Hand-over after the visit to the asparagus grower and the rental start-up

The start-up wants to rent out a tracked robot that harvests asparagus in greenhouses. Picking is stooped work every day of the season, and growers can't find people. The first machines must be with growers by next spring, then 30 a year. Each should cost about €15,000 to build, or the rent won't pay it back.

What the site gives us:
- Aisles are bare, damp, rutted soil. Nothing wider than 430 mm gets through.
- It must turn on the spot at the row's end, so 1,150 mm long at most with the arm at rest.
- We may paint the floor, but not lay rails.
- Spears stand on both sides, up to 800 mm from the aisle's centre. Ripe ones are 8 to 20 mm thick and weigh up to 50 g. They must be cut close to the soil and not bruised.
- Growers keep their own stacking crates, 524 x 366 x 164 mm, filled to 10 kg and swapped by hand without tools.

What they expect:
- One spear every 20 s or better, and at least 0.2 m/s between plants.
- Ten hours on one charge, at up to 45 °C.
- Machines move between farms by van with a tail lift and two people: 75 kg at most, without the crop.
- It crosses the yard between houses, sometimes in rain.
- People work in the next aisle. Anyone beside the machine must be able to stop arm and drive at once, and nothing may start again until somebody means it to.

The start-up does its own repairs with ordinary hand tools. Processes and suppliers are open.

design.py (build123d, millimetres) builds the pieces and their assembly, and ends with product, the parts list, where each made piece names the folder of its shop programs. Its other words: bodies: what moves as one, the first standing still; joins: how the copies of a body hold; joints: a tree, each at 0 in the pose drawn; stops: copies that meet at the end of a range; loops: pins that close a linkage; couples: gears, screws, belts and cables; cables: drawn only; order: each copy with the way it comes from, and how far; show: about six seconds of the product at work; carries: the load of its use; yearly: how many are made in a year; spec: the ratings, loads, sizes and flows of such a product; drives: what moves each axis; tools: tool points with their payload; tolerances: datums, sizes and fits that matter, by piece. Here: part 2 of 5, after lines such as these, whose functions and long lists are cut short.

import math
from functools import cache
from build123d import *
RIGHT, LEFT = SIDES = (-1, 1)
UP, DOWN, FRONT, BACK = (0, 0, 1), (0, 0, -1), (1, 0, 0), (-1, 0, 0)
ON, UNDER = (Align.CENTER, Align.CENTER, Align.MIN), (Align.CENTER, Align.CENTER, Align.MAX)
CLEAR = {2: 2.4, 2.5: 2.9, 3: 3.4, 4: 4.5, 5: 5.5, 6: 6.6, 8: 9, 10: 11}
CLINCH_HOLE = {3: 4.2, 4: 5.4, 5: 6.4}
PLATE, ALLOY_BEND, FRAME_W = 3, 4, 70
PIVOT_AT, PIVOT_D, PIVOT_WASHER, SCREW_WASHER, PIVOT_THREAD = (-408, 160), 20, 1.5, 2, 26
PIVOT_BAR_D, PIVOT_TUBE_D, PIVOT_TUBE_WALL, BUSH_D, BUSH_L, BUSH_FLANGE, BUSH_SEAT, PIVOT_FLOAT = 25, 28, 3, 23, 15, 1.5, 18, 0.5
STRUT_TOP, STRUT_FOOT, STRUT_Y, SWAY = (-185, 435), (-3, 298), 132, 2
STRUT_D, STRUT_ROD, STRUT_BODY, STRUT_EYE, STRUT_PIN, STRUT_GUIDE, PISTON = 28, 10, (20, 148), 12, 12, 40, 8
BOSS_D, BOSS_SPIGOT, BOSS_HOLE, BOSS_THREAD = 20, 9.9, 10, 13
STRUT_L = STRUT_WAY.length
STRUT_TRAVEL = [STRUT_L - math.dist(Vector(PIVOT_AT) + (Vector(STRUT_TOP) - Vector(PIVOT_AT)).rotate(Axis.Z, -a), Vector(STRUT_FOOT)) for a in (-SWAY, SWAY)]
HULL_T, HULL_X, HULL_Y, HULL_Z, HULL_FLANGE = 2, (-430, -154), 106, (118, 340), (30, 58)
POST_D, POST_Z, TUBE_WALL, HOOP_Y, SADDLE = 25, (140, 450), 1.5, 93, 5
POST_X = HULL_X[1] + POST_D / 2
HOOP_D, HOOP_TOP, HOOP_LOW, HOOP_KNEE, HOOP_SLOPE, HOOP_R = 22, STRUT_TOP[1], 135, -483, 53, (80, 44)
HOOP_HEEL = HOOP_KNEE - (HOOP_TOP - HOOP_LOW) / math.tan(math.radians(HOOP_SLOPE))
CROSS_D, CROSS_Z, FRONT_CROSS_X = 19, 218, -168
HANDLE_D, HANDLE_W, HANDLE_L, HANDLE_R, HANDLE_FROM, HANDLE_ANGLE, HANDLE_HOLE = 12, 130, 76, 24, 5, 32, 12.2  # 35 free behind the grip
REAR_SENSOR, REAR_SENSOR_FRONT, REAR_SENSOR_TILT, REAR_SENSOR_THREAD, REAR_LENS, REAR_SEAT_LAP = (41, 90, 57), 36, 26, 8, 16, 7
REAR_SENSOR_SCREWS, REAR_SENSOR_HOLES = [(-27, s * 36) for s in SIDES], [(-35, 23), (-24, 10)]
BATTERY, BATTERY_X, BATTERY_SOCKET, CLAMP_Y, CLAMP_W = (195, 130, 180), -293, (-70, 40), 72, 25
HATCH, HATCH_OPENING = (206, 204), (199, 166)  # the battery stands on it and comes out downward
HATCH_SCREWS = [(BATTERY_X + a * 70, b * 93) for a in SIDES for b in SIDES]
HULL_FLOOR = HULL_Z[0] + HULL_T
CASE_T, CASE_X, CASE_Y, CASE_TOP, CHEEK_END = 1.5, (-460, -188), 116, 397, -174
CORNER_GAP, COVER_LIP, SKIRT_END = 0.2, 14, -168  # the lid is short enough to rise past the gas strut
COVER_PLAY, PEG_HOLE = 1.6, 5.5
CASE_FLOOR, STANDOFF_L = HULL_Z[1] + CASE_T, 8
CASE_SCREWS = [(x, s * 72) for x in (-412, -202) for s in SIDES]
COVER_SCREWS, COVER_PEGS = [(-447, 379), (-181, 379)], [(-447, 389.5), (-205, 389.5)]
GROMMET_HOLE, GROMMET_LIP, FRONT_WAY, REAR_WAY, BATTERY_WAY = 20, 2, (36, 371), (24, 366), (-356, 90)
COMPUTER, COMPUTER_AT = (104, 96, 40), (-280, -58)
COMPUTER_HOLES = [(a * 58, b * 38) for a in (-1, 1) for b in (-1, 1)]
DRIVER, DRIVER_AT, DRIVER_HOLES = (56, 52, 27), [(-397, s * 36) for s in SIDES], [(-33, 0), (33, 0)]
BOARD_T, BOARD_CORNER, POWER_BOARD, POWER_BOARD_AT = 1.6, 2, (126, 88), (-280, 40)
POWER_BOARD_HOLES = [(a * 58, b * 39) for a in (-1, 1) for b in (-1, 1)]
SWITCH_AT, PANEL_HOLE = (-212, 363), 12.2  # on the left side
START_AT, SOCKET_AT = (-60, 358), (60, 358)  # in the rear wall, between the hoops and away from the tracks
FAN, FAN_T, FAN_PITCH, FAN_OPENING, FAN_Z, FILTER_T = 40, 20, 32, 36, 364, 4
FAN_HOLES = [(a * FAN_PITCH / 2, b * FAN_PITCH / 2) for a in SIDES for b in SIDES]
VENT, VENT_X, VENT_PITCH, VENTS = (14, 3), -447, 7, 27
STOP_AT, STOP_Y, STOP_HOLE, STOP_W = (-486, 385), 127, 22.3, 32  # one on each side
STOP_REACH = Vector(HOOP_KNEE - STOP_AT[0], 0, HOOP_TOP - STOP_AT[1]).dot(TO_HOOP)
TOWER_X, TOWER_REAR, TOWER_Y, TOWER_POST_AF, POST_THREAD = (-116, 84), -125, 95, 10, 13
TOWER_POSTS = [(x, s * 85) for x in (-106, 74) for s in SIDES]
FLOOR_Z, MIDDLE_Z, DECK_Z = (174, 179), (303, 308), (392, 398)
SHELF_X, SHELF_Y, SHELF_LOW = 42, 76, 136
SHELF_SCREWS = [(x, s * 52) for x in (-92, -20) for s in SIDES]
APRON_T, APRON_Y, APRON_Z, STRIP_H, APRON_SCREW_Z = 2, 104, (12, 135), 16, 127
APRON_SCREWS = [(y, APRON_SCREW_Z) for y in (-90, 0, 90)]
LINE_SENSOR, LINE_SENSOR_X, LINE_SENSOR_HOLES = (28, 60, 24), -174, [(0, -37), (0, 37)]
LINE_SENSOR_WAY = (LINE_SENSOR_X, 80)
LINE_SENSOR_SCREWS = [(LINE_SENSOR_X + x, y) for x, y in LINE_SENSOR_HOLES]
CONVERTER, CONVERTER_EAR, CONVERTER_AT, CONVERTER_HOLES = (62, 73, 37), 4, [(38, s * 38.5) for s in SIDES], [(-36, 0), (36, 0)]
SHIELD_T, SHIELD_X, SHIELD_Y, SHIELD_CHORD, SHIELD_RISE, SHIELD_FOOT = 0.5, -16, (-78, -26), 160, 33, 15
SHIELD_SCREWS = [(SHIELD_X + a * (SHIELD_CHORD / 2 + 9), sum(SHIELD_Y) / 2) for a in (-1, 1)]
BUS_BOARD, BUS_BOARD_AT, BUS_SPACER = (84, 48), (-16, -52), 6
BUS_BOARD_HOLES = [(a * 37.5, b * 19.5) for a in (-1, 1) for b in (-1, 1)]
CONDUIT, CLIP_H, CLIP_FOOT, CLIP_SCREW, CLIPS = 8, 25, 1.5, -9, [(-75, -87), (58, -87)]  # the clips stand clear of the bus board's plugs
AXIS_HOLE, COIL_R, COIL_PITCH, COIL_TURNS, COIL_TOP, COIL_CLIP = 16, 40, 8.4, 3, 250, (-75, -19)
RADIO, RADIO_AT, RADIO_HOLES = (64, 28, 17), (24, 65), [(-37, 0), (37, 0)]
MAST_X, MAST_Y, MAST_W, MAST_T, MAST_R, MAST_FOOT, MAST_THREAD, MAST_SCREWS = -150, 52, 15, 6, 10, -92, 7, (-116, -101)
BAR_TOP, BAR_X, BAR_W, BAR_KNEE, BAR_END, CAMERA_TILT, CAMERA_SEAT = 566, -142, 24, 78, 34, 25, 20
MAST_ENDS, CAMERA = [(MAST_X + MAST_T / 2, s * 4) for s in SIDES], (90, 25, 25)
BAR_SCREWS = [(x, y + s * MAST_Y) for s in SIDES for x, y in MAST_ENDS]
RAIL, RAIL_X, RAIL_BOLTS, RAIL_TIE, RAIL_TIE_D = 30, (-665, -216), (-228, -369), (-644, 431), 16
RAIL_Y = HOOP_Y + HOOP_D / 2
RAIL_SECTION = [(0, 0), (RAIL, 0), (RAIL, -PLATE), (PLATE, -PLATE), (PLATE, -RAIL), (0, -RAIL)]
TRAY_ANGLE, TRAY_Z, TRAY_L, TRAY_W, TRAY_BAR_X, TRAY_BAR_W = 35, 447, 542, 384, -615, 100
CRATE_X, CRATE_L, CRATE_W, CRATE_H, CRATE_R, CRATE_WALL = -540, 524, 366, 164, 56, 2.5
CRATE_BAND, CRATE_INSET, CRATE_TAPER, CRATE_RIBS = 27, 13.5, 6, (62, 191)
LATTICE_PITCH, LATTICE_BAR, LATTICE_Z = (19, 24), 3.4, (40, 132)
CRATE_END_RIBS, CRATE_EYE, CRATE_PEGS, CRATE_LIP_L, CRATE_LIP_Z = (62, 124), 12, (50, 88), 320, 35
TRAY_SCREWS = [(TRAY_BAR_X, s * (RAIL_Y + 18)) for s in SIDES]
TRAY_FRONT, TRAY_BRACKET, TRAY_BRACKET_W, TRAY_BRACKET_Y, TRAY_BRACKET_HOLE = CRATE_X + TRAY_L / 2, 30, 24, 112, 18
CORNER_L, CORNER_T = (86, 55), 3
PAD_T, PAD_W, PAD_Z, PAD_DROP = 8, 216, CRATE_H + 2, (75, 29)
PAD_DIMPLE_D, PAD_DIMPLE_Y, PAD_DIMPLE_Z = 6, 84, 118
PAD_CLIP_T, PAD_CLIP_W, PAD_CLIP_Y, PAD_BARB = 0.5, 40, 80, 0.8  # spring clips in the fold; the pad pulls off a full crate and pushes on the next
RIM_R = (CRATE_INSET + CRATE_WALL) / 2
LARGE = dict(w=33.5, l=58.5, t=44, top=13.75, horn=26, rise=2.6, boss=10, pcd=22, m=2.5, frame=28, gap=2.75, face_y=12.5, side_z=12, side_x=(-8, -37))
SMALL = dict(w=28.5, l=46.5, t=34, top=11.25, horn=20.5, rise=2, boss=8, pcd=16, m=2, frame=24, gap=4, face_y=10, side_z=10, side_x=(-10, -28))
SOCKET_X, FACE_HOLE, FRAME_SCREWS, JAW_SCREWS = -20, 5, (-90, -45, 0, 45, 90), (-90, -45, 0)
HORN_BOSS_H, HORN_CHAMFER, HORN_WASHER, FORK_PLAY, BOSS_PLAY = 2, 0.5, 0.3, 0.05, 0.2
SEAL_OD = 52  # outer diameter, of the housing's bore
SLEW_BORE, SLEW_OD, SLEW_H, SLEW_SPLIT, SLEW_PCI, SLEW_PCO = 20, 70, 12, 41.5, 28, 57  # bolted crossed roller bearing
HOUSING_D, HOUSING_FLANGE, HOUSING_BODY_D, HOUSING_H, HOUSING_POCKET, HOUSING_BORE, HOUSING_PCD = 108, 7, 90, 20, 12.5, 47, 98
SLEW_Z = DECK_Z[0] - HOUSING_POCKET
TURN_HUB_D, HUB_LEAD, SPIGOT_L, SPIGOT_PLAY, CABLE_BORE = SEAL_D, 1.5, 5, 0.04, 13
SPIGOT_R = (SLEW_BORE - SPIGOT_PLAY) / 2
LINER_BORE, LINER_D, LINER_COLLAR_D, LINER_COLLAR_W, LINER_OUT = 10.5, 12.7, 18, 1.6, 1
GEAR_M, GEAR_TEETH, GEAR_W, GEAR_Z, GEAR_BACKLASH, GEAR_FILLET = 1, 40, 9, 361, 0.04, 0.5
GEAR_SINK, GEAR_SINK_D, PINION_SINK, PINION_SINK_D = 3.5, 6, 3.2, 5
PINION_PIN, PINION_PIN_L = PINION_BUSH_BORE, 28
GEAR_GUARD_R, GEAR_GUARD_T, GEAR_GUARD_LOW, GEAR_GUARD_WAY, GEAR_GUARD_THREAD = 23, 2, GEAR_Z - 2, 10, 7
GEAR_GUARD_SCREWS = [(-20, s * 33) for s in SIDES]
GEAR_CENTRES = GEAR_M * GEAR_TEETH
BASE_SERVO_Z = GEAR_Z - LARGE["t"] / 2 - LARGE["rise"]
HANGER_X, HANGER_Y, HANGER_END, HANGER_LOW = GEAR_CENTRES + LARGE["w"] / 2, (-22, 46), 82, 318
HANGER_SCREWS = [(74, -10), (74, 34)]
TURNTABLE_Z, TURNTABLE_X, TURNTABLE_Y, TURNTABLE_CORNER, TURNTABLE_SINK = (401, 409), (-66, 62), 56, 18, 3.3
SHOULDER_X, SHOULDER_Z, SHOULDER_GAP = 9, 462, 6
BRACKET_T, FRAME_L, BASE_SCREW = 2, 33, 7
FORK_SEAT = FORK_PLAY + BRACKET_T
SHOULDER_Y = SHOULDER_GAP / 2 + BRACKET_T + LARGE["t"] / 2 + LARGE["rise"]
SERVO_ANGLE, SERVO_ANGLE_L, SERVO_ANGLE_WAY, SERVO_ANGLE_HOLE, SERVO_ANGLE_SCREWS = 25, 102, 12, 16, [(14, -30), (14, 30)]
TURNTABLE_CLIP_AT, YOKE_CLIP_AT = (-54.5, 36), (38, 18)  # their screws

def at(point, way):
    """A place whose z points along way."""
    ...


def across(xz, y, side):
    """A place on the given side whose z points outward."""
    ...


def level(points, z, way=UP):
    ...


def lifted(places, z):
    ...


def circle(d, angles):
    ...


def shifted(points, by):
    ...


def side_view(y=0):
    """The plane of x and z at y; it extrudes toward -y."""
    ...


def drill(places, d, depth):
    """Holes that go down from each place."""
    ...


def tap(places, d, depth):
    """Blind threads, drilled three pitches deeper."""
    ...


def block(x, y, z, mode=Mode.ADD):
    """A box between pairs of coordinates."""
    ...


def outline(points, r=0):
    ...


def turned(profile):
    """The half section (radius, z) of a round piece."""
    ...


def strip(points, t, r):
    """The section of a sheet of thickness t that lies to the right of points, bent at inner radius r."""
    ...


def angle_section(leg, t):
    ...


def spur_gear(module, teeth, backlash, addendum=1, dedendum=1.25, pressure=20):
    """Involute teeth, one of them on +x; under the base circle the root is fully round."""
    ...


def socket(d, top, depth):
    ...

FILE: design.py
def make_strut_rod():
    piston = STRUT_BODY[1] - STRUT_GUIDE + STRUT_TRAVEL[0]
    with BuildPart() as rod:
        revolve(turned([(0, piston - PISTON), (STRUT_D / 2 - 2.05, piston - PISTON), (STRUT_D / 2 - 2.05, piston), (STRUT_ROD / 2, piston), (STRUT_ROD / 2, STRUT_L - 8), (0, STRUT_L - 8)]), Axis.Z)
        with BuildSketch(side_view()):
            with Locations((0, STRUT_L)):
                Circle(12)
                Circle(8.2 / 2, mode=Mode.SUBTRACT)
        extrude(amount=STRUT_EYE / 2, both=True)
    return rod.part


# Hull

def make_hull_floor():
    """Floor, rear wall and the case's rear seat."""
    y = HULL_Y - HULL_T
    with BuildPart() as floor:
        section = [(HULL_X[1] - HULL_T, HULL_Z[0]), (HULL_X[0], HULL_Z[0]), (HULL_X[0], HULL_Z[1]), (HULL_X[0] + HULL_FLANGE[0], HULL_Z[1])]
        extrude(side_view() * strip(section, HULL_T, HULL_T), amount=y, both=True)
        drill([(x, y, HULL_Z[1]) for x, y in CASE_SCREWS[:2]], CLINCH_HOLE[4], HULL_T)
        with BuildSketch(Plane.XY.offset(HULL_Z[0])):
            with Locations((BATTERY_X, 0)):
                RectangleRounded(*HATCH_OPENING, 4)
        extrude(amount=HULL_T, mode=Mode.SUBTRACT)
        drill([(*p, HULL_FLOOR) for p in HATCH_SCREWS], CLINCH_HOLE[5], HULL_T)
        drill([(*p, HULL_FLOOR) for p in LINE_SENSOR_SCREWS], CLINCH_HOLE[4], HULL_T)
        drill([(*LINE_SENSOR_WAY, HULL_FLOOR)], GROMMET_HOLE, HULL_T)
        drill([(LINE_SENSOR_X, -LINE_SENSOR_WAY[1], HULL_FLOOR)], 10, HULL_T)  # drain
    return floor.part


def make_battery_hatch():
    with BuildPart() as hatch:
        with BuildSketch():
            RectangleRounded(*HATCH, 5)
        extrude(amount=-HULL_T)
        drill(shifted(HATCH_SCREWS, (-BATTERY_X, 0)), CLEAR[5], HULL_T)
        drill([(0, s * CLAMP_Y) for s in SIDES], CLINCH_HOLE[5], HULL_T)
    return hatch.part


def make_hull_front():
    with BuildPart() as front:
        extrude(side_view() * strip([(HULL_X[1] - HULL_FLANGE[1], HULL_Z[1]), (HULL_X[1], HULL_Z[1]), (HULL_X[1], HULL_Z[0])], HULL_T, HULL_T), amount=HULL_Y - HULL_T, both=True)
        drill([(x, y, HULL_Z[1]) for x, y in CASE_SCREWS[2:]], CLINCH_HOLE[4], HULL_T)
        drill([at((HULL_X[1], *p), FRONT) for p in APRON_SCREWS], CLINCH_HOLE[4], HULL_T)
    return front.part


def make_hull_side():
    with BuildPart() as side:
        with BuildSketch(side_view()):
            with Locations((sum(HULL_X) / 2, sum(HULL_Z) / 2)):
                RectangleRounded(HULL_X[1] - HULL_X[0], HULL_Z[1] - HULL_Z[0], 2 * HULL_T)
            with Locations(PIVOT_AT):
                Circle(PIVOT_BAR_D / 2 + 0.15, mode=Mode.SUBTRACT)
        extrude(amount=HULL_T / 2, both=True)
    return side.part


def make_post():
    with BuildPart() as post:
        Cylinder(POST_D / 2, POST_Z[1] - POST_Z[0], align=ON)
        Hole(POST_D / 2 - TUBE_WALL)
    return post.part


def make_hoop():
    """Runs back from the post, down behind the motors and forward to the hull."""
    with BuildPart() as hoop:
        with BuildLine() as path:
            FilletPolyline((POST_X - SADDLE, 0, HOOP_TOP), (HOOP_KNEE, 0, HOOP_TOP), (HOOP_HEEL, 0, HOOP_LOW), (HULL_X[0], 0, HOOP_LOW), radius=list(HOOP_R))
        with BuildSketch(Plane.YZ.offset(POST_X - SADDLE)):
            with Locations((0, HOOP_TOP)):
                Circle(HOOP_D / 2)
                Circle(HOOP_D / 2 - TUBE_WALL, mode=Mode.SUBTRACT)
        sweep(path=path.wire())
        drill([(POST_X, 0, HOOP_TOP + HOOP_D)], POST_D, 2 * HOOP_D)
        drill([across((x, HOOP_TOP), HOOP_D / 2, LEFT) for x in (*RAIL_BOLTS, STRUT_TOP[0])], BOSS_HOLE, HOOP_D)
    return hoop.part


HANDLE_SEATS = [Rot(0, HANDLE_ANGLE + HOOP_SLOPE - 90, 0) * Pos(0, s * HANDLE_W / 2, CROSS_D / 2) for s in SIDES]


def make_cross_tube(handle=False):
    """Along y, with a saddle for each hoop, which runs along x."""
    with BuildPart() as tube:
        with BuildSketch(side_view()):
            Circle(CROSS_D / 2)
            Circle(CROSS_D / 2 - TUBE_WALL, mode=Mode.SUBTRACT)
        extrude(amount=HOOP_Y - SADDLE, both=True)
        drill([at((HOOP_D, s * HOOP_Y, 0), FRONT) for s in SIDES], HOOP_D, 2 * HOOP_D)
        if handle:
            drill(HANDLE_SEATS, HANDLE_HOLE, CROSS_D / 2)
    return tube.part


def make_rear_cross_tube():
    return make_cross_tube(handle=True)


def make_handle():
    y = HANDLE_W / 2
    with BuildPart() as handle:
        with BuildLine() as path:
            FilletPolyline((0, -y, HANDLE_FROM), (0, -y, HANDLE_L), (0, y, HANDLE_L), (0, y, HANDLE_FROM), radius=HANDLE_R)
        with BuildSketch(Plane.XY.offset(HANDLE_FROM)):
            with Locations((0, -y)):
                Circle(HANDLE_D / 2)
                Circle(HANDLE_D / 2 - TUBE_WALL, mode=Mode.SUBTRACT)
        sweep(path=path.wire())
    return handle.part


def boss_profile():
    """From the pin's end inward; z = 0 is the hoop's outer side."""
    shoulder = STRUT_Y - STRUT_EYE / 2 - 0.25 - RAIL_Y
    end = shoulder + STRUT_EYE + 0.5
    return [(STRUT_PIN / 2 - 0.5, end), (STRUT_PIN / 2, end - 0.5), (STRUT_PIN / 2, shoulder), (BOSS_D / 2, shoulder), (BOSS_D / 2, 0), (BOSS_SPIGOT / 2, 0), (BOSS_SPIGOT / 2, -HOOP_D)]


def make_strut_boss():
    profile = boss_profile()
    with BuildPart() as boss:
        revolve(turned([(0, profile[0][1]), *profile, (0, profile[-1][1])]), Axis.Z)
        tap([(0, 0, profile[0][1])], 6, BOSS_THREAD)
    return boss.part


def make_rail_bush():
    # Takes the rail bolt's clamp through the hoop
    with BuildPart() as bush:
        Cylinder(BOSS_SPIGOT / 2, HOOP_D, align=UNDER)
        Hole(CLEAR[5] / 2)
    return bush.part


def make_battery():
    with BuildPart() as battery:
        Box(*BATTERY, align=ON)
        fillet(battery.edges().filter_by(Axis.Z), 8)
        with Locations((*BATTERY_SOCKET, BATTERY[2])):
            Box(22, 14, 8, align=ON)
        with Locations((*BATTERY_SOCKET, BATTERY[2] + 8)):
            Box(16, 8.5, 7, align=UNDER, mode=Mode.SUBTRACT)  # keyed socket
    return battery.part


def make_battery_clamp():
    with BuildPart() as clamp:
        with BuildSketch():
            RectangleRounded(CLAMP_W, 2 * CLAMP_Y + 18, 4)
        extrude(amount=PLATE)
        drill([(0, s * CLAMP_Y, PLATE) for s in SIDES], CLEAR[5], PLATE)
    return clamp.part


# Electronics case

CASE_STANDOFFS = [*shifted(POWER_BOARD_HOLES, POWER_BOARD_AT), *shifted(COMPUTER_HOLES, COMPUTER_AT), *(p for c in DRIVER_AT for p in shifted(DRIVER_HOLES, c))]
GROMMETS = [*[at((x, s * y, z), out) for x, (y, z), out in ((CASE_X[1], FRONT_WAY, FRONT), (CASE_X[0], REAR_WAY, BACK)) for s in SIDES], Pos(*BATTERY_WAY, CASE_FLOOR)]
FAN_SEAT = Location(Plane((CASE_X[1], 0, FAN_Z), (0, 1, 0), FRONT))
FAN_SCREWS = [FAN_SEAT * Pos(*p) for p in FAN_HOLES]
COVER_SEATS = [across(p, CASE_Y, RIGHT) for p in COVER_SCREWS]
PEG_SEATS = [across(p, CASE_Y + COVER_PLAY + CASE_T, LEFT) for p in COVER_PEGS]
SWITCH_SEAT = across(SWITCH_AT, CASE_Y, LEFT)
START_SEAT, SOCKET_SEAT = (at((CASE_X[0], *p), BACK) for p in (START_AT, SOCKET_AT))


def make_case():
    """A tray with four walls folded up; the reliefs at its foot drain it."""
    # The upright corners are welded shut; the seams are left out
    (x0, x1), y, low, rim, corner = CASE_X, CASE_Y, HULL_Z[1], CASE_TOP - CASE_T, 2 * CASE_T + 1
    with BuildPart() as case:
        extrude(side_view() * strip([(x1, rim), (x1, low), (x0, low), (x0, rim)], CASE_T, CASE_T), amount=y - corner, both=True)
        extrude(Plane.YZ.offset(x0 + corner) * strip([(y, rim), (y, low), (-y, low), (-y, rim)], CASE_T, CASE_T), amount=x1 - x0 - 2 * corner)
        for s, x in zip(SIDES, CASE_X):
            block((x, x - s * CASE_T), (CASE_T + CORNER_GAP - y, y - CASE_T - CORNER_GAP), (low + corner, rim))
            block((x0, CHEEK_END), (s * y, s * (y - CASE_T)), (low + corner, rim))
        drill([(*p, CASE_FLOOR) for p in CASE_SCREWS], CLEAR[4], CASE_T)
        drill([(*p, CASE_FLOOR) for p in CASE_STANDOFFS], CLINCH_HOLE[3], CASE_T)
        drill(GROMMETS, GROMMET_HOLE, CASE_T)
        drill(COVER_SEATS, CLINCH_HOLE[4], CASE_T)
        drill([across(p, y, LEFT) for p in COVER_PEGS], PEG_HOLE, CASE_T)
        drill([SWITCH_SEAT, START_SEAT, SOCKET_SEAT], PANEL_HOLE, CASE_T)
        drill([FAN_SEAT], FAN_OPENING, CASE_T)
        drill(FAN_SCREWS, CLEAR[3], CASE_T)
        with BuildSketch(Plane.XY.offset(low)):
            with Locations((VENT_X, 0)):
                with GridLocations(0, VENT_PITCH, 1, VENTS):
                    SlotOverall(*VENT)
        extrude(amount=CASE_T, mode=Mode.SUBTRACT)
    return case.part


def make_cover():
    """A lid with a lip over each wall; the right one is a skirt, which runs on beside the fan's filter."""
    # Its corners are welded shut; the seams are left out
    out, corner, inner = CASE_T + COVER_PLAY / 2, 2 * CASE_T + 1, CASE_Y + COVER_PLAY
    x0, x1, right, left = CASE_X[0] - out, CASE_X[1] + out, -CASE_Y - CASE_T, inner + CASE_T
    top, low = CASE_TOP + CASE_T, HULL_Z[1] + 2
    lip, edge = top - COVER_LIP, top - corner
    with BuildPart() as cover:
        extrude(Plane.YZ.offset(x0 + corner) * strip([(right, low), (right, top), (left, top), (left, lip)], CASE_T, CASE_T), amount=x1 - x0 - 2 * corner)
        extrude(side_view(COVER_PLAY / 2) * strip([(x0, lip), (x0, top), (x1, top), (x1, lip)], CASE_T, CASE_T), amount=CASE_Y + COVER_PLAY / 2 - corner, both=True)
        extrude(side_view(-CASE_Y) * outline([(x0, low), (SKIRT_END, low), (SKIRT_END, edge - 6), (SKIRT_END - 8, edge), (x0, edge)]), amount=CASE_T)
        block((x0, x1), (inner, left), (lip, edge))
        block((x0, x0 + CASE_T), (CORNER_GAP - CASE_Y, inner - CORNER_GAP), (lip, edge))
        drill(lifted(COVER_SEATS, CASE_T), CLEAR[4], CASE_T)
        drill(PEG_SEATS, CLINCH_HOLE[4], CASE_T)
    return cover.part


def make_fan():
    # Frame and rotor are one piece here
    with BuildPart() as fan:
        with BuildSketch():
            RectangleRounded(FAN, FAN, 3.4)
            Circle(18.7, mode=Mode.SUBTRACT)
            Circle(11)
        extrude(amount=-FAN_T)
        with Locations((0, 0, -FAN_T)):
            with PolarLocations(15, 3):
                Box(9, 3.8, 2.5, align=ON)  # struts
        with Locations((0, 0, -FAN_T / 2)):
            with PolarLocations(14, 7):
                Box(7, 14, 0.8, rotation=(50, 0, 0))  # blades
        drill(FAN_HOLES, 3.5, FAN_T)
    return fan.part


def make_fan_filter():
    # The foam mat behind its bars is left out
    with BuildPart() as guard:
        with BuildSketch():
            RectangleRounded(FAN, FAN, 3.4)
            Circle(FAN_OPENING / 2, mode=Mode.SUBTRACT)
            with GridLocations(0, 6, 1, 5):
                Rectangle(FAN - 1, 1)
        extrude(amount=FILTER_T)
        drill(level(FAN_HOLES, FILTER_T), CLEAR[3], FILTER_T)
    return guard.part


def make_socket_cap():
    with BuildPart() as cap:
        Cylinder(6.5, 4.5, align=ON)
        fillet(cap.edges().sort_by(Axis.Z)[-1], 1)
        drill([at((0, 0, 0), DOWN)], 9.8, 3)
    return cap.part


def make_stop_bracket():
    """The button's axis is z; the folded leg, on +x, stands on the hoop."""
    x = STOP_REACH + PLATE / 2
    with BuildPart() as bracket:
        extrude(side_view() * strip([(0, 0), (x, 0), (x, RAIL_Y - STOP_Y)], PLATE, PLATE), amount=STOP_W / 2, both=True)
        Cylinder(STOP_W / 2, PLATE, align=UNDER)
        Hole(STOP_HOLE / 2)
    return bracket.part


def make_stop_body():
    with BuildPart() as body:
        Cylinder(14.75, 17, align=ON)
        fillet(body.edges().sort_by(Axis.Z)[-1], 1.2)
        with Locations((0, 0, 6), (0, 0, 11)):  # grooves round the collar
            Torus(14.75, 0.8, mode=Mode.SUBTRACT)
        Cylinder(11, 13, align=UNDER)
        drill([(0, 0, 17)], 18, 12)
    return body.part


def make_stop_head():
    with BuildPart() as head:
        with Locations((0, 0, 39)):
            Cylinder(20, 14, align=UNDER)
        fillet(head.edges().sort_by(Axis.Z)[-1], 6)
        with Locations((0, 0, 10)):
            Cylinder(9, 16, align=ON)
    return head.part


def make_stop_contacts():
    with BuildPart() as contacts:
        with Locations((0, 0, -13)):
            Cylinder(14.5, 6, align=UNDER)
        block((-10, 10), (-19, 19), (-47, -19))
    return contacts.part


def make_panel_part(front_d, front_l, body):
    """A switch or socket with an M12 bush, put through the wall from inside; the wall's outer face is z = 0."""
    with BuildPart() as part:
        with Locations((0, 0, -CASE_T)):
            Box(*body, align=UNDER)
            Cylinder(6, 10, align=ON)
            Cylinder(front_d / 2, front_l, align=ON)
    return part.part


def make_panel_nut():
    with BuildPart() as nut:
        with BuildSketch():
            RegularPolygon(7.5, 6, major_radius=False)
        extrude(amount=3)
        Hole(6)
    return nut.part


def unit(size, holes, ear, d):
    """A boxed unit on z = 0 with a flat ear at each of its holes."""
    with BuildSketch() as body:
        RectangleRounded(size[0], size[1], 3)
    extrude(body.sketch, amount=size[2])
    with BuildSketch() as ears:
        RectangleRounded(max(size[0], 2 * max(x for x, y in holes) + 10), max(size[1], 2 * max(y for x, y in holes) + 10), 3)
    extrude(ears.sketch, amount=ear)
    drill([(*p, ear) for p in holes], CLEAR[d], ear)


def make_computer():
    with BuildPart() as computer:
        unit(COMPUTER, COMPUTER_HOLES, 2, 3)
        with Locations((0, 0, COMPUTER[2])):
            with GridLocations(0, 8, 1, 11):
                Box(COMPUTER[0], 4, 10, align=UNDER, mode=Mode.SUBTRACT)
        with Locations((COMPUTER[0] / 2, 0, 18)):
            with GridLocations(0, 20, 1, 3):
                Box(12, 13, 6, mode=Mode.SUBTRACT)  # USB sockets
    return computer.part


def make_motor_driver():
    with BuildPart() as driver:
        unit(DRIVER, DRIVER_HOLES, 2, 3)
        with Locations((0, 0, 17)):
            with GridLocations(DRIVER[0], 24, 2, 2):
                Box(10, 14, 7, mode=Mode.SUBTRACT)  # keyed sockets
    return driver.part


def make_board(size, holes):
    with BuildPart() as board:
        with BuildSketch():
            RectangleRounded(*size, BOARD_CORNER)
            with Locations(*holes):
                Circle(1.6, mode=Mode.SUBTRACT)
        extrude(amount=BOARD_T)
    return board.part


def make_power_board():
    return make_board(POWER_BOARD, POWER_BOARD_HOLES)


def make_bus_board():
    return make_board(BUS_BOARD, BUS_BOARD_HOLES)


# Tower

def make_shelf():
    """Reaches forward from the hull and carries the tower."""
    top, rear = FLOOR_Z[0], HULL_X[1]
    with BuildPart() as shelf:
        extrude(Plane.YZ.offset(rear) * strip([(-SHELF_Y, SHELF_LOW), (-SHELF_Y, top), (SHELF_Y, top), (SHELF_Y, SHELF_LOW)], PLATE, PLATE), amount=SHELF_X - rear)
        extrude(side_view() * outline([(SHELF_X - 110, SHELF_LOW), (SHELF_X, SHELF_LOW), (SHELF_X, top - 20)]), amount=SHELF_Y, both=True, mode=Mode.SUBTRACT)
        drill([(*p, top) for p in SHELF_SCREWS], CLINCH_HOLE[5], PLATE)
    return shelf.part


def tower_plate(rear, holes):
    with BuildSketch() as plate:
        with Locations(((rear + TOWER_X[1]) / 2, 0)):
            RectangleRounded(TOWER_X[1] - rear, 2 * TOWER_Y, 4)
        for places, d in ((TOWER_POSTS, CLEAR[5]), *holes):
            with Locations(*places):
                Circle(d / 2, mode=Mode.SUBTRACT)
    return plate.sketch


CONVERTER_SCREWS = [p for c in CONVERTER_AT for p in shifted(CONVERTER_HOLES, c)]
BUS_SPACERS, RADIO_SCREWS = shifted(BUS_BOARD_HOLES, BUS_BOARD_AT), shifted(RADIO_HOLES, RADIO_AT)
HOUSING_SCREWS = circle(HOUSING_PCD, (45, 135, 225, 315))
MAST_FEET = [(x, s * MAST_Y) for s in SIDES for x in MAST_SCREWS]
MIDDLE_WAY, MIDDLE_HOLE, MIDDLE_LIP, CLIP_SCREWS = (-70, 20), 24, 1.5, shifted(CLIPS, (CLIP_SCREW, 0))
COIL_CLIP_SCREWS = shifted([COIL_CLIP], (CLIP_SCREW, 0))


def make_bottom_plate():
    with BuildPart() as plate:
        extrude(tower_plate(TOWER_X[0], [(SHELF_SCREWS, CLEAR[5]), (CONVERTER_SCREWS, 4), (COIL_CLIP_SCREWS, 3)]), amount=FLOOR_Z[1] - FLOOR_Z[0])
    return plate.part


def make_middle_plate():
    with BuildPart() as plate:
        extrude(tower_plate(TOWER_X[0], [(SHIELD_SCREWS + BUS_SPACERS + RADIO_SCREWS + CLIP_SCREWS, 3), ([MIDDLE_WAY], MIDDLE_HOLE), ([(0, 0)], AXIS_HOLE)]), amount=MIDDLE_Z[1] - MIDDLE_Z[0])
    return plate.part


def make_top_plate():
    with BuildPart() as plate:
        extrude(tower_plate(TOWER_REAR, [(HOUSING_SCREWS + HANGER_SCREWS + MAST_FEET, 4), ([(0, 0)], SEAL_OD)]), amount=DECK_Z[1] - DECK_Z[0])
    return plate.part


def make_tower_post(length):
    with BuildPart() as post:
        with BuildSketch():
            RegularPolygon(TOWER_POST_AF / 2, 6, major_radius=False)
        extrude(amount=length)
        tap([at((0, 0, 0), DOWN), Pos(0, 0, length)], 5, POST_THREAD)
    return post.part


def make_lower_post():
    return make_tower_post(MIDDLE_Z[0] - FLOOR_Z[1])


def make_upper_post():
    return make_tower_post(DECK_Z[0] - MIDDLE_Z[1])


def make_apron(low=APRON_Z[0]):
    """Keeps daylight from the line sensor."""
    with BuildPart() as apron:
        with BuildSketch(Plane.YZ):
            with Locations((0, (low + APRON_Z[1]) / 2)):
                RectangleRounded(2 * APRON_Y, APRON_Z[1] - low, 4)
            with Locations(*APRON_SCREWS):
                Circle(CLEAR[4] / 2, mode=Mode.SUBTRACT)
        extrude(amount=APRON_T)
    return apron.part


def make_apron_strip():
    return make_apron(APRON_Z[1] - STRIP_H)


def make_line_sensor():
    with BuildPart() as sensor:
        unit(LINE_SENSOR, LINE_SENSOR_HOLES, 3, 4)
        with Locations((0, 0, LINE_SENSOR[2])):
            Cylinder(8, 6, align=ON)
            with GridLocations(0, 38, 1, 2):
                Cylinder(4, 2, align=ON)  # lamps
    return sensor.part

def make_rear_sensor():
    """It stands on z = 0, behind x = 0, and looks down; its ends have spare threads."""
    l, w, h = REAR_SENSOR
    with BuildPart() as sensor:
        extrude(side_view() * outline([(-l, 0), (0, 0), (0, REAR_SENSOR_FRONT), (-l, h)], 1), amount=w / 2, both=True)
        with Locations((REAR_SENSOR_SCREWS[0][0], 0, 0)):
            Cylinder(REAR_LENS / 2, 6, align=UNDER)
        drill(level(REAR_SENSOR_SCREWS, 0, DOWN), 4, REAR_SENSOR_THREAD)
        drill([across(p, w / 2, s) for p in REAR_SENSOR_HOLES for s in SIDES], 4, REAR_SENSOR_THREAD)
    return sensor.part


def make_sensor_seat():
    """Its front edge lies on the rear cross tube."""
    l, w, h = REAR_SENSOR
    with BuildPart() as seat:
        with BuildSketch():
            with Locations((-l / 2, 0)):
                RectangleRounded(l, w, 4)
        extrude(amount=-PLATE)
        drill(REAR_SENSOR_SCREWS, CLEAR[4], PLATE)
        drill([(REAR_SENSOR_SCREWS[0][0], 0)], REAR_LENS + 1, PLATE)
    return seat.part


def make_converter():
    (l, w, h), lean = CONVERTER, 3
    with BuildPart() as converter:
        extrude(Plane.YZ * outline([(-w / 2, 0), (w / 2, 0), (w / 2 - lean, h), (lean - w / 2, h)]), amount=l / 2, both=True)
        fillet([edge for edge in converter.edges() if edge.center().Z > 0], 2)
        with Locations((0, 0, h)):
            with GridLocations(0, 6.4, 1, 10):
                Box(l - 5, 3.4, 8, align=UNDER, mode=Mode.SUBTRACT)
        with BuildSketch():
            RectangleRounded(2 * CONVERTER_HOLES[1][0] + 10, w - 8, 4)
        extrude(amount=CONVERTER_EAR)
        drill([(*p, CONVERTER_EAR) for p in CONVERTER_HOLES], CLEAR[4], CONVERTER_EAR)
    return converter.part


def make_shield():
    """An arch over the bus board, on two flat feet."""
    half, t, knee = SHIELD_CHORD / 2, SHIELD_T, 2
    rise = 2 * math.degrees(math.atan(SHIELD_RISE / half))
    with BuildPart() as shield:
        with BuildSketch(side_view()):
            with BuildLine():
                for lift in (0, t):
                    foot = Line((-half - SHIELD_FOOT, lift), (-half, lift))
                    up = JernArc(foot @ 1, (1, 0), knee + t - lift, rise)
                    flat = PolarLine(up @ 1, 8, rise)
                    arch = TangentArc(flat @ 1, (-(flat @ 1).X, (flat @ 1).Y), tangent=flat % 1)
                    mirror([foot, up, flat], Plane.YZ)
                for s in SIDES:
                    Line((s * (half + SHIELD_FOOT), 0), (s * (half + SHIELD_FOOT), t))
            make_face()
        extrude(amount=(SHIELD_Y[1] - SHIELD_Y[0]) / 2, both=True)
        drill([(x - SHIELD_X, 0, t) for x, y in SHIELD_SCREWS], CLEAR[3], t)
    return shield.part


def make_radio():
    with BuildPart() as radio:
        unit(RADIO, RADIO_HOLES, 2, 3)
    return radio.part


def make_camera_post():
    top = BAR_TOP - PLATE
    with BuildPart() as post:
        extrude(side_view() * strip([(MAST_FOOT, DECK_Z[1]), (MAST_X, DECK_Z[1]), (MAST_X, top)], MAST_T, MAST_R), amount=MAST_W / 2, both=True)
        drill([(x, 0, DECK_Z[1] + MAST_T) for x in MAST_SCREWS], CLEAR[4], MAST_T)
        tap([(*p, top) for p in MAST_ENDS], 3, MAST_THREAD)
    return post.part


def camera_seat(side):
    """On the bar's sloping end; y points the way that the camera looks."""
    return Pos(BAR_X, side * BAR_KNEE, BAR_TOP) * Rot(0, 0, 90 - 90 * side) * Rot(-CAMERA_TILT, 0, 0) * Pos(0, CAMERA_SEAT, 0)


def make_camera_bar():
    y, z = circle(2 * BAR_END, [-CAMERA_TILT])[0]
    with BuildPart() as bar:
        section = [(-BAR_KNEE - y, BAR_TOP + z), (-BAR_KNEE, BAR_TOP), (BAR_KNEE, BAR_TOP), (BAR_KNEE + y, BAR_TOP + z)]
        extrude(Plane.YZ.offset(BAR_X) * strip(section, PLATE, ALLOY_BEND), amount=BAR_W / 2, both=True)
        drill([(*p, BAR_TOP) for p in BAR_SCREWS], CLEAR[3], PLATE)
        drill([camera_seat(s) for s in SIDES], CLEAR[6], PLATE)
    return bar.part


def make_camera():
    l, depth, h = CAMERA
    with BuildPart() as camera:
        with BuildSketch(side_view()):
            with Locations((0, h / 2)):
                SlotOverall(l, h)
        extrude(amount=depth / 2, both=True)
        fillet(camera.faces().sort_by(Axis.Y)[0].edges(), 3)
        with BuildSketch(side_view(depth / 2)):
            with Locations((0, h / 2)):
                SlotOverall(l - 5, h - 5)
        extrude(amount=2, mode=Mode.SUBTRACT)
        with Locations((0, -4, h)):
            with GridLocations(3.5, 0, 17, 1):
                Box(1.5, 4, 1, align=UNDER, mode=Mode.SUBTRACT)  # vents
        drill([at((0, 0, 0), DOWN)], 6.35, 8)  # tripod socket, 1/4-20 UNC
        drill([across((s * 22.5, h / 2), depth / 2, RIGHT) for s in SIDES], 3, 3)
    return camera.part


def make_camera_window():
    l, depth, h = CAMERA
    with BuildPart() as window:
        with BuildSketch(side_view(depth / 2)):
            with Locations((0, h / 2)):
                SlotOverall(l - 5, h - 5)
        extrude(amount=2)
        for x, d in ((-32, 9), (-17, 9), (4, 11), (32, 9)):
            drill([across((x, h / 2), depth / 2, LEFT)], d, 1)
    return window.part


def make_camera_plug():
    with BuildPart() as plug:
        block((0, 18), (-5, 5), (-3.5, 3.5))
        fillet(plug.edges().filter_by(Axis.X), 2)
    return plug.part


def make_tripod_screw():
    with BuildPart() as screw:
        Cylinder(6, 3, align=ON)
        Cylinder(6.35 / 2, 9.5, align=UNDER)
        socket(4, 3, 2)
    return screw.part


# Tray and crate

BRACKET_FEET = [(TRAY_FRONT + TRAY_BRACKET_HOLE, s * TRAY_BRACKET_Y) for s in SIDES]


def make_left_rail():
    with BuildPart() as rail:
        extrude(Plane.YZ.offset(RAIL_X[0]) * outline(RAIL_SECTION), amount=RAIL_X[1] - RAIL_X[0])
        drill([across((x, z - TRAY_Z), PLATE, LEFT) for x, z in (RAIL_TIE, *((x, HOOP_TOP) for x in RAIL_BOLTS))], CLEAR[5], PLATE)
        drill([(x, y - RAIL_Y, 0) for x, y in (TRAY_SCREWS[1], BRACKET_FEET[1])], CLEAR[5], PLATE)
    return rail.part


def make_right_rail():
    with BuildPart() as rail:
        add(mirror(make_left_rail(), Plane.XZ, mode=Mode.PRIVATE))
    return rail.part


def make_rail_tie():
    with BuildPart() as tie:
        Cylinder(RAIL_TIE_D / 2, 2 * RAIL_Y)
        tap([at((0, 0, s * RAIL_Y), (0, 0, s)) for s in SIDES], 5, POST_THREAD)
    return tie.part


def make_tray_angle(length):
    """Along x, mitred at both ends; the flange points to +y."""
    with BuildPart() as angle:
        extrude(Plane.YZ * angle_section(TRAY_ANGLE, PLATE), amount=length / 2, both=True)
        extrude(outline([(-length / 2, 0), (length / 2, 0), (0, length / 2)]), amount=TRAY_ANGLE, mode=Mode.INTERSECT)
    return angle.part


def make_tray_side():
    return make_tray_angle(TRAY_L)


def make_tray_end():
    """Both ends are drilled for the brackets, so that the tray goes on either way round."""
    with BuildPart() as end:
        add(make_tray_angle(TRAY_W))
        drill([across((s * TRAY_BRACKET_Y, TRAY_BRACKET_HOLE), 0, RIGHT) for s in SIDES], CLEAR[5], PLATE)
    return end.part


def make_tray_bracket():
    """Stands on a rail, with its back on the tray's front."""
    with BuildPart() as bracket:
        extrude(side_view() * angle_section(TRAY_BRACKET, PLATE), amount=TRAY_BRACKET_W / 2, both=True)
        drill([Pos(TRAY_BRACKET_HOLE, 0, PLATE), at((PLATE, 0, TRAY_BRACKET_HOLE), FRONT)], CLEAR[5], PLATE)
    return bracket.part


def make_tray_bar():
    with BuildPart() as bar:
        Box(TRAY_BAR_W, TRAY_W - 2 * TRAY_ANGLE, PLATE, align=ON)
        drill([(0, y, PLATE) for x, y in TRAY_SCREWS], CLEAR[5], PLATE)
    return bar.part


def make_corner_guard():
    """Covers the tray's corner, whose sides run along +x and +y; turned over, it fits the next corner."""
    (long, short), t, inner, half = CORNER_L, CORNER_T, PLATE + 2, TRAY_ANGLE / 2
    with BuildPart() as guard:
        with BuildSketch() as plan:
            Polygon((-t, -t), (long, -t), (long, inner), (inner, inner), (inner, short), (-t, short), align=None)
            fillet(plan.vertices().sort_by_distance((-t, -t))[0], 7)
        extrude(amount=half + t, both=True)
        chamfer(guard.faces().filter_by(Axis.Z).edges(), 1.5)
        block((0, long), (0, short), (-half - 0.2, half + 0.2), Mode.SUBTRACT)
    return guard.part


def lattice(left, right):
    """Diamond openings that fill a panel."""
    (px, pz), (low, high) = LATTICE_PITCH, LATTICE_Z
    k, middle, count = 1 - LATTICE_BAR * math.hypot(1 / px, 1 / pz), (left + right) / 2, int((right - left) / px) + 1
    with BuildSketch() as panel:
        with Locations(*[(middle + i * px / 2, (low + high) / 2 + j * pz / 2) for i in range(-count, count + 1) for j in range(-4, 5) if (i + j) % 2]):
            Polygon((k * px / 2, 0), (0, k * pz / 2), (-k * px / 2, 0), (0, -k * pz / 2), align=None)
        with Locations((middle, (low + high) / 2)):
            Rectangle(right - left, high - low, mode=Mode.INTERSECT)
    return [f for f in panel.sketch.faces() if f.area > 12]


def make_crate():
    # The floor is a plain panel
    band, wall, foot = CRATE_H - CRATE_BAND, CRATE_INSET + CRATE_WALL, CRATE_INSET + CRATE_TAPER

    def plan(inset, z):
        with BuildSketch(Plane.XY.offset(z)) as shape:
            RectangleRounded(CRATE_L - 2 * inset, CRATE_W - 2 * inset, CRATE_R - inset)
        return shape.sketch

    with BuildPart() as crate:
        with BuildSketch(Plane.XY.offset(band)):  # ribs between the rim's two flanges
            for x in CRATE_RIBS:
                with GridLocations(2 * x, 0, 2, 1):
                    Rectangle(3, CRATE_W)
            for y in CRATE_END_RIBS:
                with GridLocations(0, 2 * y, 1, 2):
                    Rectangle(CRATE_L, 3)
        extrude(amount=CRATE_BAND)
        for plane, places, half in ((Plane.YZ, CRATE_RIBS, CRATE_W / 2), (Plane.XZ, CRATE_END_RIBS, CRATE_L / 2)):  # ribs down the sides and ends
            rib = outline([(half - foot + 3, 0), (half - 5, band), (5 - half, band), (foot - 3 - half, 0)])
            for offset in (s * place for place in places for s in SIDES):
                extrude(plane.offset(offset) * rib, amount=1.5, both=True)
        for a, b in ((a, b) for a in SIDES for b in SIDES):  # gussets on the corners
            plane, tip = Plane((a * (CRATE_L / 2 - CRATE_R), b * (CRATE_W / 2 - CRATE_R), 0), (a, b, 0), (b, -a, 0)), CRATE_R - 0.25
            for gusset in ([(0, CRATE_H), (tip, CRATE_H), (tip, band), (CRATE_R - foot, band - 32), (0, band - 32)], [(0, 0), (tip - 8, 0), (tip - 8, 30), (CRATE_R - foot, 58), (0, 58)]):
                extrude(plane * outline(gusset), amount=1.5, both=True)
        with Locations((0, 0, CRATE_LIP_Z)):  # a lip low on each side
            Box(CRATE_LIP_L, CRATE_W - 8, 2.5)
        for z in (band, CRATE_H - 3):
            extrude(plan(0, z), amount=3)
        extrude(plan(CRATE_INSET, band), amount=CRATE_BAND)
        loft([plan(foot, 0), plan(CRATE_INSET, band)], ruled=True)
        for plane, rib, half in ((Plane.XZ, CRATE_RIBS[1], CRATE_W / 2), (Plane.YZ, CRATE_END_RIBS[1], CRATE_L / 2)):  # eyes for a bail
            with BuildSketch(plane):
                with Locations((0, band - 13)):
                    with GridLocations(2 * (rib + CRATE_EYE), 0, 2, 1):
                        Circle(8)
                        Circle(4.5, mode=Mode.SUBTRACT)
            extrude(amount=half - 6, both=True)
        extrude(plan(wall, band), amount=CRATE_BAND, mode=Mode.SUBTRACT)
        loft([plan(foot + CRATE_WALL, 7), plan(wall, band)], ruled=True, mode=Mode.SUBTRACT)
        extrude(plan(foot + 6, 0), amount=4, mode=Mode.SUBTRACT)
        a, b = CRATE_RIBS
        extrude([side_view() * f for p in ((-b + 4, -a - 5), (-a + 5, a - 5), (a + 5, b - 4)) for f in lattice(*p)], amount=CRATE_W, both=True, mode=Mode.SUBTRACT)
        extrude([Plane.YZ * f for p in ((-118, -66), (66, 118)) for f in lattice(*p)], amount=CRATE_L, both=True, mode=Mode.SUBTRACT)
        with BuildSketch(Plane.YZ):  # hand holes
            with Locations((0, band - 22)):
                RectangleRounded(104, 32, 6)
        extrude(amount=CRATE_L, both=True, mode=Mode.SUBTRACT)
        for z in CRATE_PEGS:  # pegs that hold a label
            with Locations(*[across((x * (a + 3), z), CRATE_W / 2 - foot + CRATE_TAPER * z / band - 1, s) for x in SIDES for s in SIDES]):
                Cylinder(3.5, 10, align=ON)
    return crate.part


def rim_fold(r, t, drops):
    """The section of a sheet that is folded over the crate's front rim, at radius r; drops are its legs outside and inside."""
    x = CRATE_L / 2 - RIM_R
    with BuildSketch() as fold:
        with Locations((x, PAD_Z)):
            Circle(r + t)
            Circle(r, mode=Mode.SUBTRACT)
            Rectangle(3 * (r + t), 2 * (r + t), align=(Align.CENTER, Align.MAX), mode=Mode.SUBTRACT)
        for s, drop in zip((1, -1), drops):
            with Locations((x + s * (r + t / 2), PAD_Z)):
                Rectangle(t, drop, align=(Align.CENTER, Align.MAX))
    return side_view() * fold.sketch


def make_rim_pad():
    """In the crate's coordinates."""
    with BuildPart() as pad:
        extrude(rim_fold(RIM_R + PAD_CLIP_T, PAD_T, PAD_DROP), amount=PAD_W / 2, both=True)
        drill([at((CRATE_L / 2 + PAD_CLIP_T + PAD_T, s * PAD_DIMPLE_Y, PAD_DIMPLE_Z), FRONT) for s in SIDES], PAD_DIMPLE_D, PAD_T)
    return pad.part


def make_pad_clip():
    """Its barb snaps under the rim's lower flange."""
    x, flange = CRATE_L / 2, CRATE_H - CRATE_BAND
    with BuildPart() as clip:
        extrude(rim_fold(RIM_R, PAD_CLIP_T, (PAD_Z - flange, PAD_DROP[1] - 4)), amount=PAD_CLIP_W / 2, both=True)
        barb = [(x, flange), (x - PAD_BARB, flange - 1.2), (x, flange - 5)]
        extrude(side_view() * outline(barb + shifted(barb[::-1], (PAD_CLIP_T, 0))), amount=PAD_CLIP_W / 2, both=True)
    return clip.part


# Servos: the axis is z, the horn on top, and the case reaches toward -x

def face_holes(s):
    return [at((s["top"] - s["l"] + FACE_HOLE, a * s["face_y"], b * s["t"] / 2), (0, 0, b)) for b in SIDES for a in SIDES]


def side_holes(s, side):
    return [across((x, b * s["side_z"]), s["w"] / 2, side) for x in s["side_x"] for b in SIDES]


def horn_holes(s, side, angles):
    return [at((*p, side * (s["t"] / 2 + s["rise"])), (0, 0, side)) for p in circle(s["pcd"], angles)]


def make_servo_case(s):
    with BuildPart() as case:
        with BuildSketch():
            with Locations((s["top"] - s["l"] / 2, 0)):
                RectangleRounded(s["l"], s["w"], 2.5)
        extrude(amount=s["t"] / 2, both=True)
        chamfer(case.faces().filter_by(Axis.Z).edges(), 0.6)
        with BuildSketch(*[Plane.XY.offset(b * (s["t"] / 2 - 4.5)) for b in SIDES]):  # seams of the gear cover and the back cover
            with Locations((s["top"] - s["l"] / 2, 0)):
                Rectangle(s["l"] + 2, s["w"] + 2)
                RectangleRounded(s["l"] - 0.8, s["w"] - 0.8, 2.1, mode=Mode.SUBTRACT)
        extrude(amount=0.25, both=True, mode=Mode.SUBTRACT)
        Hole(4.05)
        drill(face_holes(s) + side_holes(s, LEFT) + side_holes(s, RIGHT), 2.5, 5)
        for side in SIDES:
            with Locations(across((SOCKET_X, 0), s["w"] / 2, side)):
                Box(5, 10, 4, align=UNDER, mode=Mode.SUBTRACT)  # keyed bus socket
    return case.part


def make_servo_output(s):
    """Horn, shaft and idler, each with a boss round its screw."""
    face = s["t"] / 2 + s["rise"]
    with BuildPart() as output:
        Cylinder(4, s["t"] + 1)
        for side in SIDES:
            r, boss, top = s["horn"] / 2, s["boss"] / 2, face + HORN_BOSS_H
            profile = [(0, s["t"] / 2 + 0.05), (r, s["t"] / 2 + 0.05), (r, face - HORN_CHAMFER), (r - HORN_CHAMFER, face), (boss, face), (boss, top - 0.3), (boss - 0.3, top),
                       (2.75, top), (2.75, face + 0.5), (2.25, face + 0.5), (2.25, top - 0.2), (1, top - 0.2), (1, face + 0.5), (0, face + 0.5)]
            revolve(turned([(x, side * z) for x, z in profile]), Axis.Z)
            drill(horn_holes(s, side, range(0, 360, 45)), s["m"], s["rise"])
    return output.part


def boss_slot(s, mouth):
    """Leads a horn's boss in from -x, and centres it."""
    r = (s["boss"] + BOSS_PLAY) / 2
    with BuildSketch() as slot:
        Circle(r)
        Polygon((0, r), (2 - mouth, r), (-mouth, r + 1), (-mouth, -r - 1), (2 - mouth, -r), (0, -r), align=None)
    return slot.sketch


def make_hinge_frame(s):
    """Its legs lie on horn and idler, along x; its base is at x = FRAME_L."""
    z, w, toe = s["t"] / 2 + s["rise"] + FORK_SEAT, s["frame"], 3.5
    with BuildPart() as frame:
        extrude(side_view() * strip([(-toe, z), (FRAME_L, z), (FRAME_L, -z), (-toe, -z)], BRACKET_T, BRACKET_T), amount=w / 2, both=True)
        with BuildSketch():
            add(boss_slot(s, toe))
            with Locations((20, 0)):
                RectangleRounded(8, w - 16, 2)
            with Locations(*circle(s["pcd"], FRAME_SCREWS)):
                Circle(CLEAR[s["m"]] / 2)
        extrude(amount=z, both=True, mode=Mode.SUBTRACT)
        drill([at((FRAME_L, a * BASE_SCREW, 0), FRONT) for a in SIDES], CLEAR[4], BRACKET_T)
    return frame.part


def make_servo_foot(s):
    """Holds a servo by the far end of its case."""
    z, base = s["t"] / 2 + FORK_SEAT, s["top"] - s["l"] - s["gap"] - BRACKET_T
    end = s["top"] - s["l"] + FACE_HOLE + 4
    with BuildPart() as foot:
        extrude(side_view() * strip([(end, -z), (base, -z), (base, z), (end, z)], BRACKET_T, BRACKET_T), amount=s["w"] / 2, both=True)
        drill(lifted(face_holes(s), FORK_SEAT), CLEAR[2.5], BRACKET_T)
        drill([at((base, *p), BACK) for p in circle(2 * BASE_SCREW, (0, 90, 180, 270))], CLEAR[4], BRACKET_T)
    return foot.part


def make_large_hinge_frame():
    return make_hinge_frame(LARGE)


def make_small_hinge_frame():
    return make_hinge_frame(SMALL)


def make_large_servo_foot():
    return make_servo_foot(LARGE)


def make_small_servo_foot():
    return make_servo_foot(SMALL)


# Arm base

SIX, THREE = range(0, 360, 60), range(0, 360, 120)
TURN_HUB_H, GEAR_H = TURNTABLE_Z[0] - SLEW_Z - SLEW_H, SLEW_Z - GEAR_Z


def make_slewing_outer():
    p = SLEW_SPLIT / 2 + 0.25
    with BuildPart() as ring:
        revolve(turned([(p, 0), (SLEW_OD / 2, 0), (SLEW_OD / 2, SLEW_H), (p, SLEW_H), (p, 9.4), (p + 3.4, 6), (p, 2.6)]), Axis.Z)
        with Locations(*[(*c, SLEW_H) for c in circle(SLEW_PCO, SIX)]):
            CounterBoreHole(CLEAR[3] / 2, 3.25, 3.3)
    return ring.part


def make_slewing_inner():
    p = SLEW_SPLIT / 2
    with BuildPart() as ring:
        revolve(turned([(SLEW_BORE / 2, 0), (p - 0.25, 0), (p - 0.25, 2.6), (p, 2.6), (p + 3.4, 6), (p, 9.4), (p - 0.25, 9.4), (p - 0.25, SLEW_H), (SLEW_BORE / 2, SLEW_H)]), Axis.Z)
        drill([(*c, SLEW_H) for c in circle(SLEW_PCI, SIX)], 3, SLEW_H)
    return ring.part


def make_bearing_housing():
    """Its top face is z = 0."""
    seat = SLEW_OD / 2
    with BuildPart() as housing:
        revolve(turned([(seat + 0.5, 0), (HOUSING_D / 2, 0), (HOUSING_D / 2, -HOUSING_FLANGE), (HOUSING_BODY_D / 2, -HOUSING_FLANGE), (HOUSING_BODY_D / 2, -HOUSING_H),
                        (HOUSING_BORE / 2, -HOUSING_H), (HOUSING_BORE / 2, -HOUSING_POCKET), (seat, -HOUSING_POCKET), (seat, -0.5)]), Axis.Z)
        drill(HOUSING_SCREWS, CLEAR[4], HOUSING_FLANGE)
        drill(circle(SLEW_PCO, SIX), 3, HOUSING_H)
        drill([(GEAR_CENTRES, 0)], PINION_PIN, HOUSING_H)
        tap(level(GEAR_GUARD_SCREWS, -HOUSING_H, DOWN), 3, GEAR_GUARD_THREAD)
    return housing.part


def spigot_profile(z):
    """Enters the slewing bearing's bore from the face at z; the rim's chamfer leads through the seal."""
    return [(SPIGOT_R - 0.5, z + SPIGOT_L), (SPIGOT_R, z + SPIGOT_L - 0.5), (SPIGOT_R, z), (TURN_HUB_D / 2 - HUB_LEAD / 2, z), (TURN_HUB_D / 2, z - HUB_LEAD)]


def make_turntable_hub():
    with BuildPart() as hub:
        revolve(turned([(CABLE_BORE / 2, TURN_HUB_H + SPIGOT_L), *spigot_profile(TURN_HUB_H), (TURN_HUB_D / 2, 0), (CABLE_BORE / 2, 0)]), Axis.Z)
        drill([(*p, TURN_HUB_H) for p in circle(SLEW_PCI, SIX)], CLEAR[3], TURN_HUB_H)
    return hub.part


def make_base_gear():
    with BuildPart() as gear:
        extrude(spur_gear(GEAR_M, GEAR_TEETH, GEAR_BACKLASH), amount=GEAR_W)
        revolve(turned([(0, GEAR_H + SPIGOT_L), *spigot_profile(GEAR_H), (TURN_HUB_D / 2, 0), (0, 0)]), Axis.Z)
        fillet(gear.edges().filter_by(GeomType.CIRCLE).filter_by(lambda e: e.radius == TURN_HUB_D / 2 and abs(e.arc_center.Z - GEAR_W) < 0.01), GEAR_FILLET)
        Hole(CABLE_BORE / 2)
        places = [at((*p, 0), DOWN) for p in circle(SLEW_PCI, THREE)]
        drill(places, CLEAR[3], GEAR_H)
        drill(places, GEAR_SINK_D, GEAR_SINK)
    return gear.part


def liner_profile():
    """From the top down; z = 0 is the gear's underside. The collar lies between the two spigots in the bearing."""
    r, collar, seat, top = LINER_D / 2, LINER_COLLAR_D / 2, GEAR_H + SPIGOT_L, TURNTABLE_Z[1] - GEAR_Z
    return [(r - 0.3, top), (r, top - 0.3), (r, seat + LINER_COLLAR_W), (collar, seat + LINER_COLLAR_W), (collar, seat), (r, seat), (r, 0.3 - LINER_OUT), (r - 0.3, -LINER_OUT)]


def make_cable_sleeve():
    """Keeps the arm's lead from chafing in the hollow axis."""
    profile, bore = liner_profile(), LINER_BORE / 2
    with BuildPart() as sleeve:
        revolve(turned([(bore, profile[0][1]), *profile, (bore, profile[-1][1])]), Axis.Z)
    return sleeve.part


def make_base_pinion():
    """Its bore sits on the horn's boss below, and holds the bush above."""
    with BuildPart() as pinion:
        extrude(spur_gear(GEAR_M, GEAR_TEETH, GEAR_BACKLASH), amount=GEAR_W)
        Hole(LARGE["boss"] / 2)
        chamfer(pinion.edges().filter_by(GeomType.CIRCLE).filter_by(lambda e: e.radius == LARGE["boss"] / 2), 0.4)
        places = [(*p, GEAR_W) for p in circle(LARGE["pcd"], range(0, 360, 45))]
        drill(places, CLEAR[2.5], GEAR_W)
        drill(places, PINION_SINK_D, PINION_SINK)
    return pinion.part


def make_gear_guard():
    """Slides over both gears from behind, up to the hanger; its floor ends at the servo, and is slotted for the arm's lead."""
    top, low, t, r = DECK_Z[0] - HOUSING_H, GEAR_GUARD_LOW, GEAR_GUARD_T, GEAR_GUARD_R
    end, floor = HANGER_X - 0.5, GEAR_CENTRES - LARGE["w"] / 2 - 0.5

    def plan(radius, z):
        with BuildSketch(Plane.XY.offset(z)) as shape:
            Circle(radius)
            Rectangle(end, 2 * radius, align=(Align.MIN, Align.CENTER))
        return shape.sketch

    with BuildPart() as guard:
        extrude(plan(r + t, low - t), amount=top - low + t)
        with BuildSketch(Plane.XY.offset(top)):
            for x, y in GEAR_GUARD_SCREWS:
                SlotCenterPoint((x / 2, y / 2), (x, y), 10)
        extrude(amount=-PLATE)
        extrude(plan(r, low), amount=top - low, mode=Mode.SUBTRACT)
        block((floor, end), (-r - t, r + t), (low - t, low), Mode.SUBTRACT)
        extrude(plan(GEAR_GUARD_WAY / 2, low - t), amount=t, mode=Mode.SUBTRACT)
        drill(level(GEAR_GUARD_SCREWS, top), CLEAR[3], PLATE)
    return guard.part


BASE_SERVO = Pos(GEAR_CENTRES, 0, BASE_SERVO_Z) * Rot(0, 0, -90)


def make_servo_hanger():
    with BuildPart() as hanger:
        extrude(side_view(HANGER_Y[1]) * strip([(HANGER_X, HANGER_LOW), (HANGER_X, DECK_Z[0]), (HANGER_END, DECK_Z[0])], PLATE, ALLOY_BEND), amount=HANGER_Y[1] - HANGER_Y[0])
        drill(level(HANGER_SCREWS, DECK_Z[0]), CLEAR[4], PLATE)
        drill([BASE_SERVO * p * Pos(0, 0, PLATE) for p in side_holes(LARGE, LEFT)], CLEAR[2.5] + 0.1, PLATE)
        with BuildSketch(Plane.YZ.offset(HANGER_X)):  # the pinion passes here
            with Locations((0, GEAR_Z + GEAR_W / 2)):
                RectangleRounded(30, GEAR_W + 6, 2)
        extrude(amount=PLATE, mode=Mode.SUBTRACT)
    return hanger.part


SERVO_ANGLES = [Pos(SHOULDER_X, 0, TURNTABLE_Z[1]) * Rot(0, 0, a) * Pos(LARGE["w"] / 2, 0, 0) for a in (0, 180)]
SERVO_ANGLE_FEET = [p * Pos(*q, BRACKET_T) for p in SERVO_ANGLES for q in SERVO_ANGLE_SCREWS]
SERVO_ANGLE_HOLES = [at((BRACKET_T, a * SHOULDER_Y + b * LARGE["side_z"], SHOULDER_Z + LARGE["side_x"][1] - TURNTABLE_Z[1]), FRONT) for a in SIDES for b in SIDES]
JUNCTION, JUNCTION_X, JUNCTION_HOLES = (26, 34, 34), -51, [(0, -22), (0, 22)]
TURNTABLE_CLIP = Pos(*TURNTABLE_CLIP_AT, TURNTABLE_Z[1]) * Rot(0, 0, 180)


def make_turntable():
    (x0, x1), y, c, t = TURNTABLE_X, TURNTABLE_Y, TURNTABLE_CORNER, TURNTABLE_Z[1] - TURNTABLE_Z[0]
    with BuildPart() as table:
        extrude(outline([(x0, c - y), (x0 + c, -y), (x1 - c, -y), (x1, c - y), (x1, y - c), (x1 - c, y), (x0 + c, y), (x0, y - c)], 3), amount=t)
        Hole(CABLE_BORE / 2)
        with Locations(*[(*p, t) for p in circle(SLEW_PCI, SIX)]):
            CounterBoreHole(CLEAR[3] / 2, GEAR_SINK_D / 2, TURNTABLE_SINK)
        drill([(p.position.X, p.position.Y, t) for p in (*SERVO_ANGLE_FEET, TURNTABLE_CLIP)], 4, t)
        drill([(JUNCTION_X + x, y, t) for x, y in JUNCTION_HOLES], 3, t)
    return table.part


def make_servo_angle(lead_way=False):
    with BuildPart() as angle:
        extrude(side_view() * angle_section(SERVO_ANGLE, BRACKET_T), amount=SERVO_ANGLE_L / 2, both=True)
        drill([(*p, BRACKET_T) for p in SERVO_ANGLE_SCREWS], CLEAR[4], BRACKET_T)
        drill(SERVO_ANGLE_HOLES, CLEAR[2.5], BRACKET_T)
        if lead_way:
            drill([at((BRACKET_T, 0, SERVO_ANGLE_WAY), FRONT)], SERVO_ANGLE_HOLE, BRACKET_T)  # way for the arm's lead
    return angle.part


def make_rear_servo_angle():
    return make_servo_angle(lead_way=True)


def make_junction():
    with BuildPart() as junction:
        unit(JUNCTION, JUNCTION_HOLES, 2, 3)
        fillet(junction.faces().sort_by(Axis.Z)[-1].edges(), 2.5)
    return junction.part
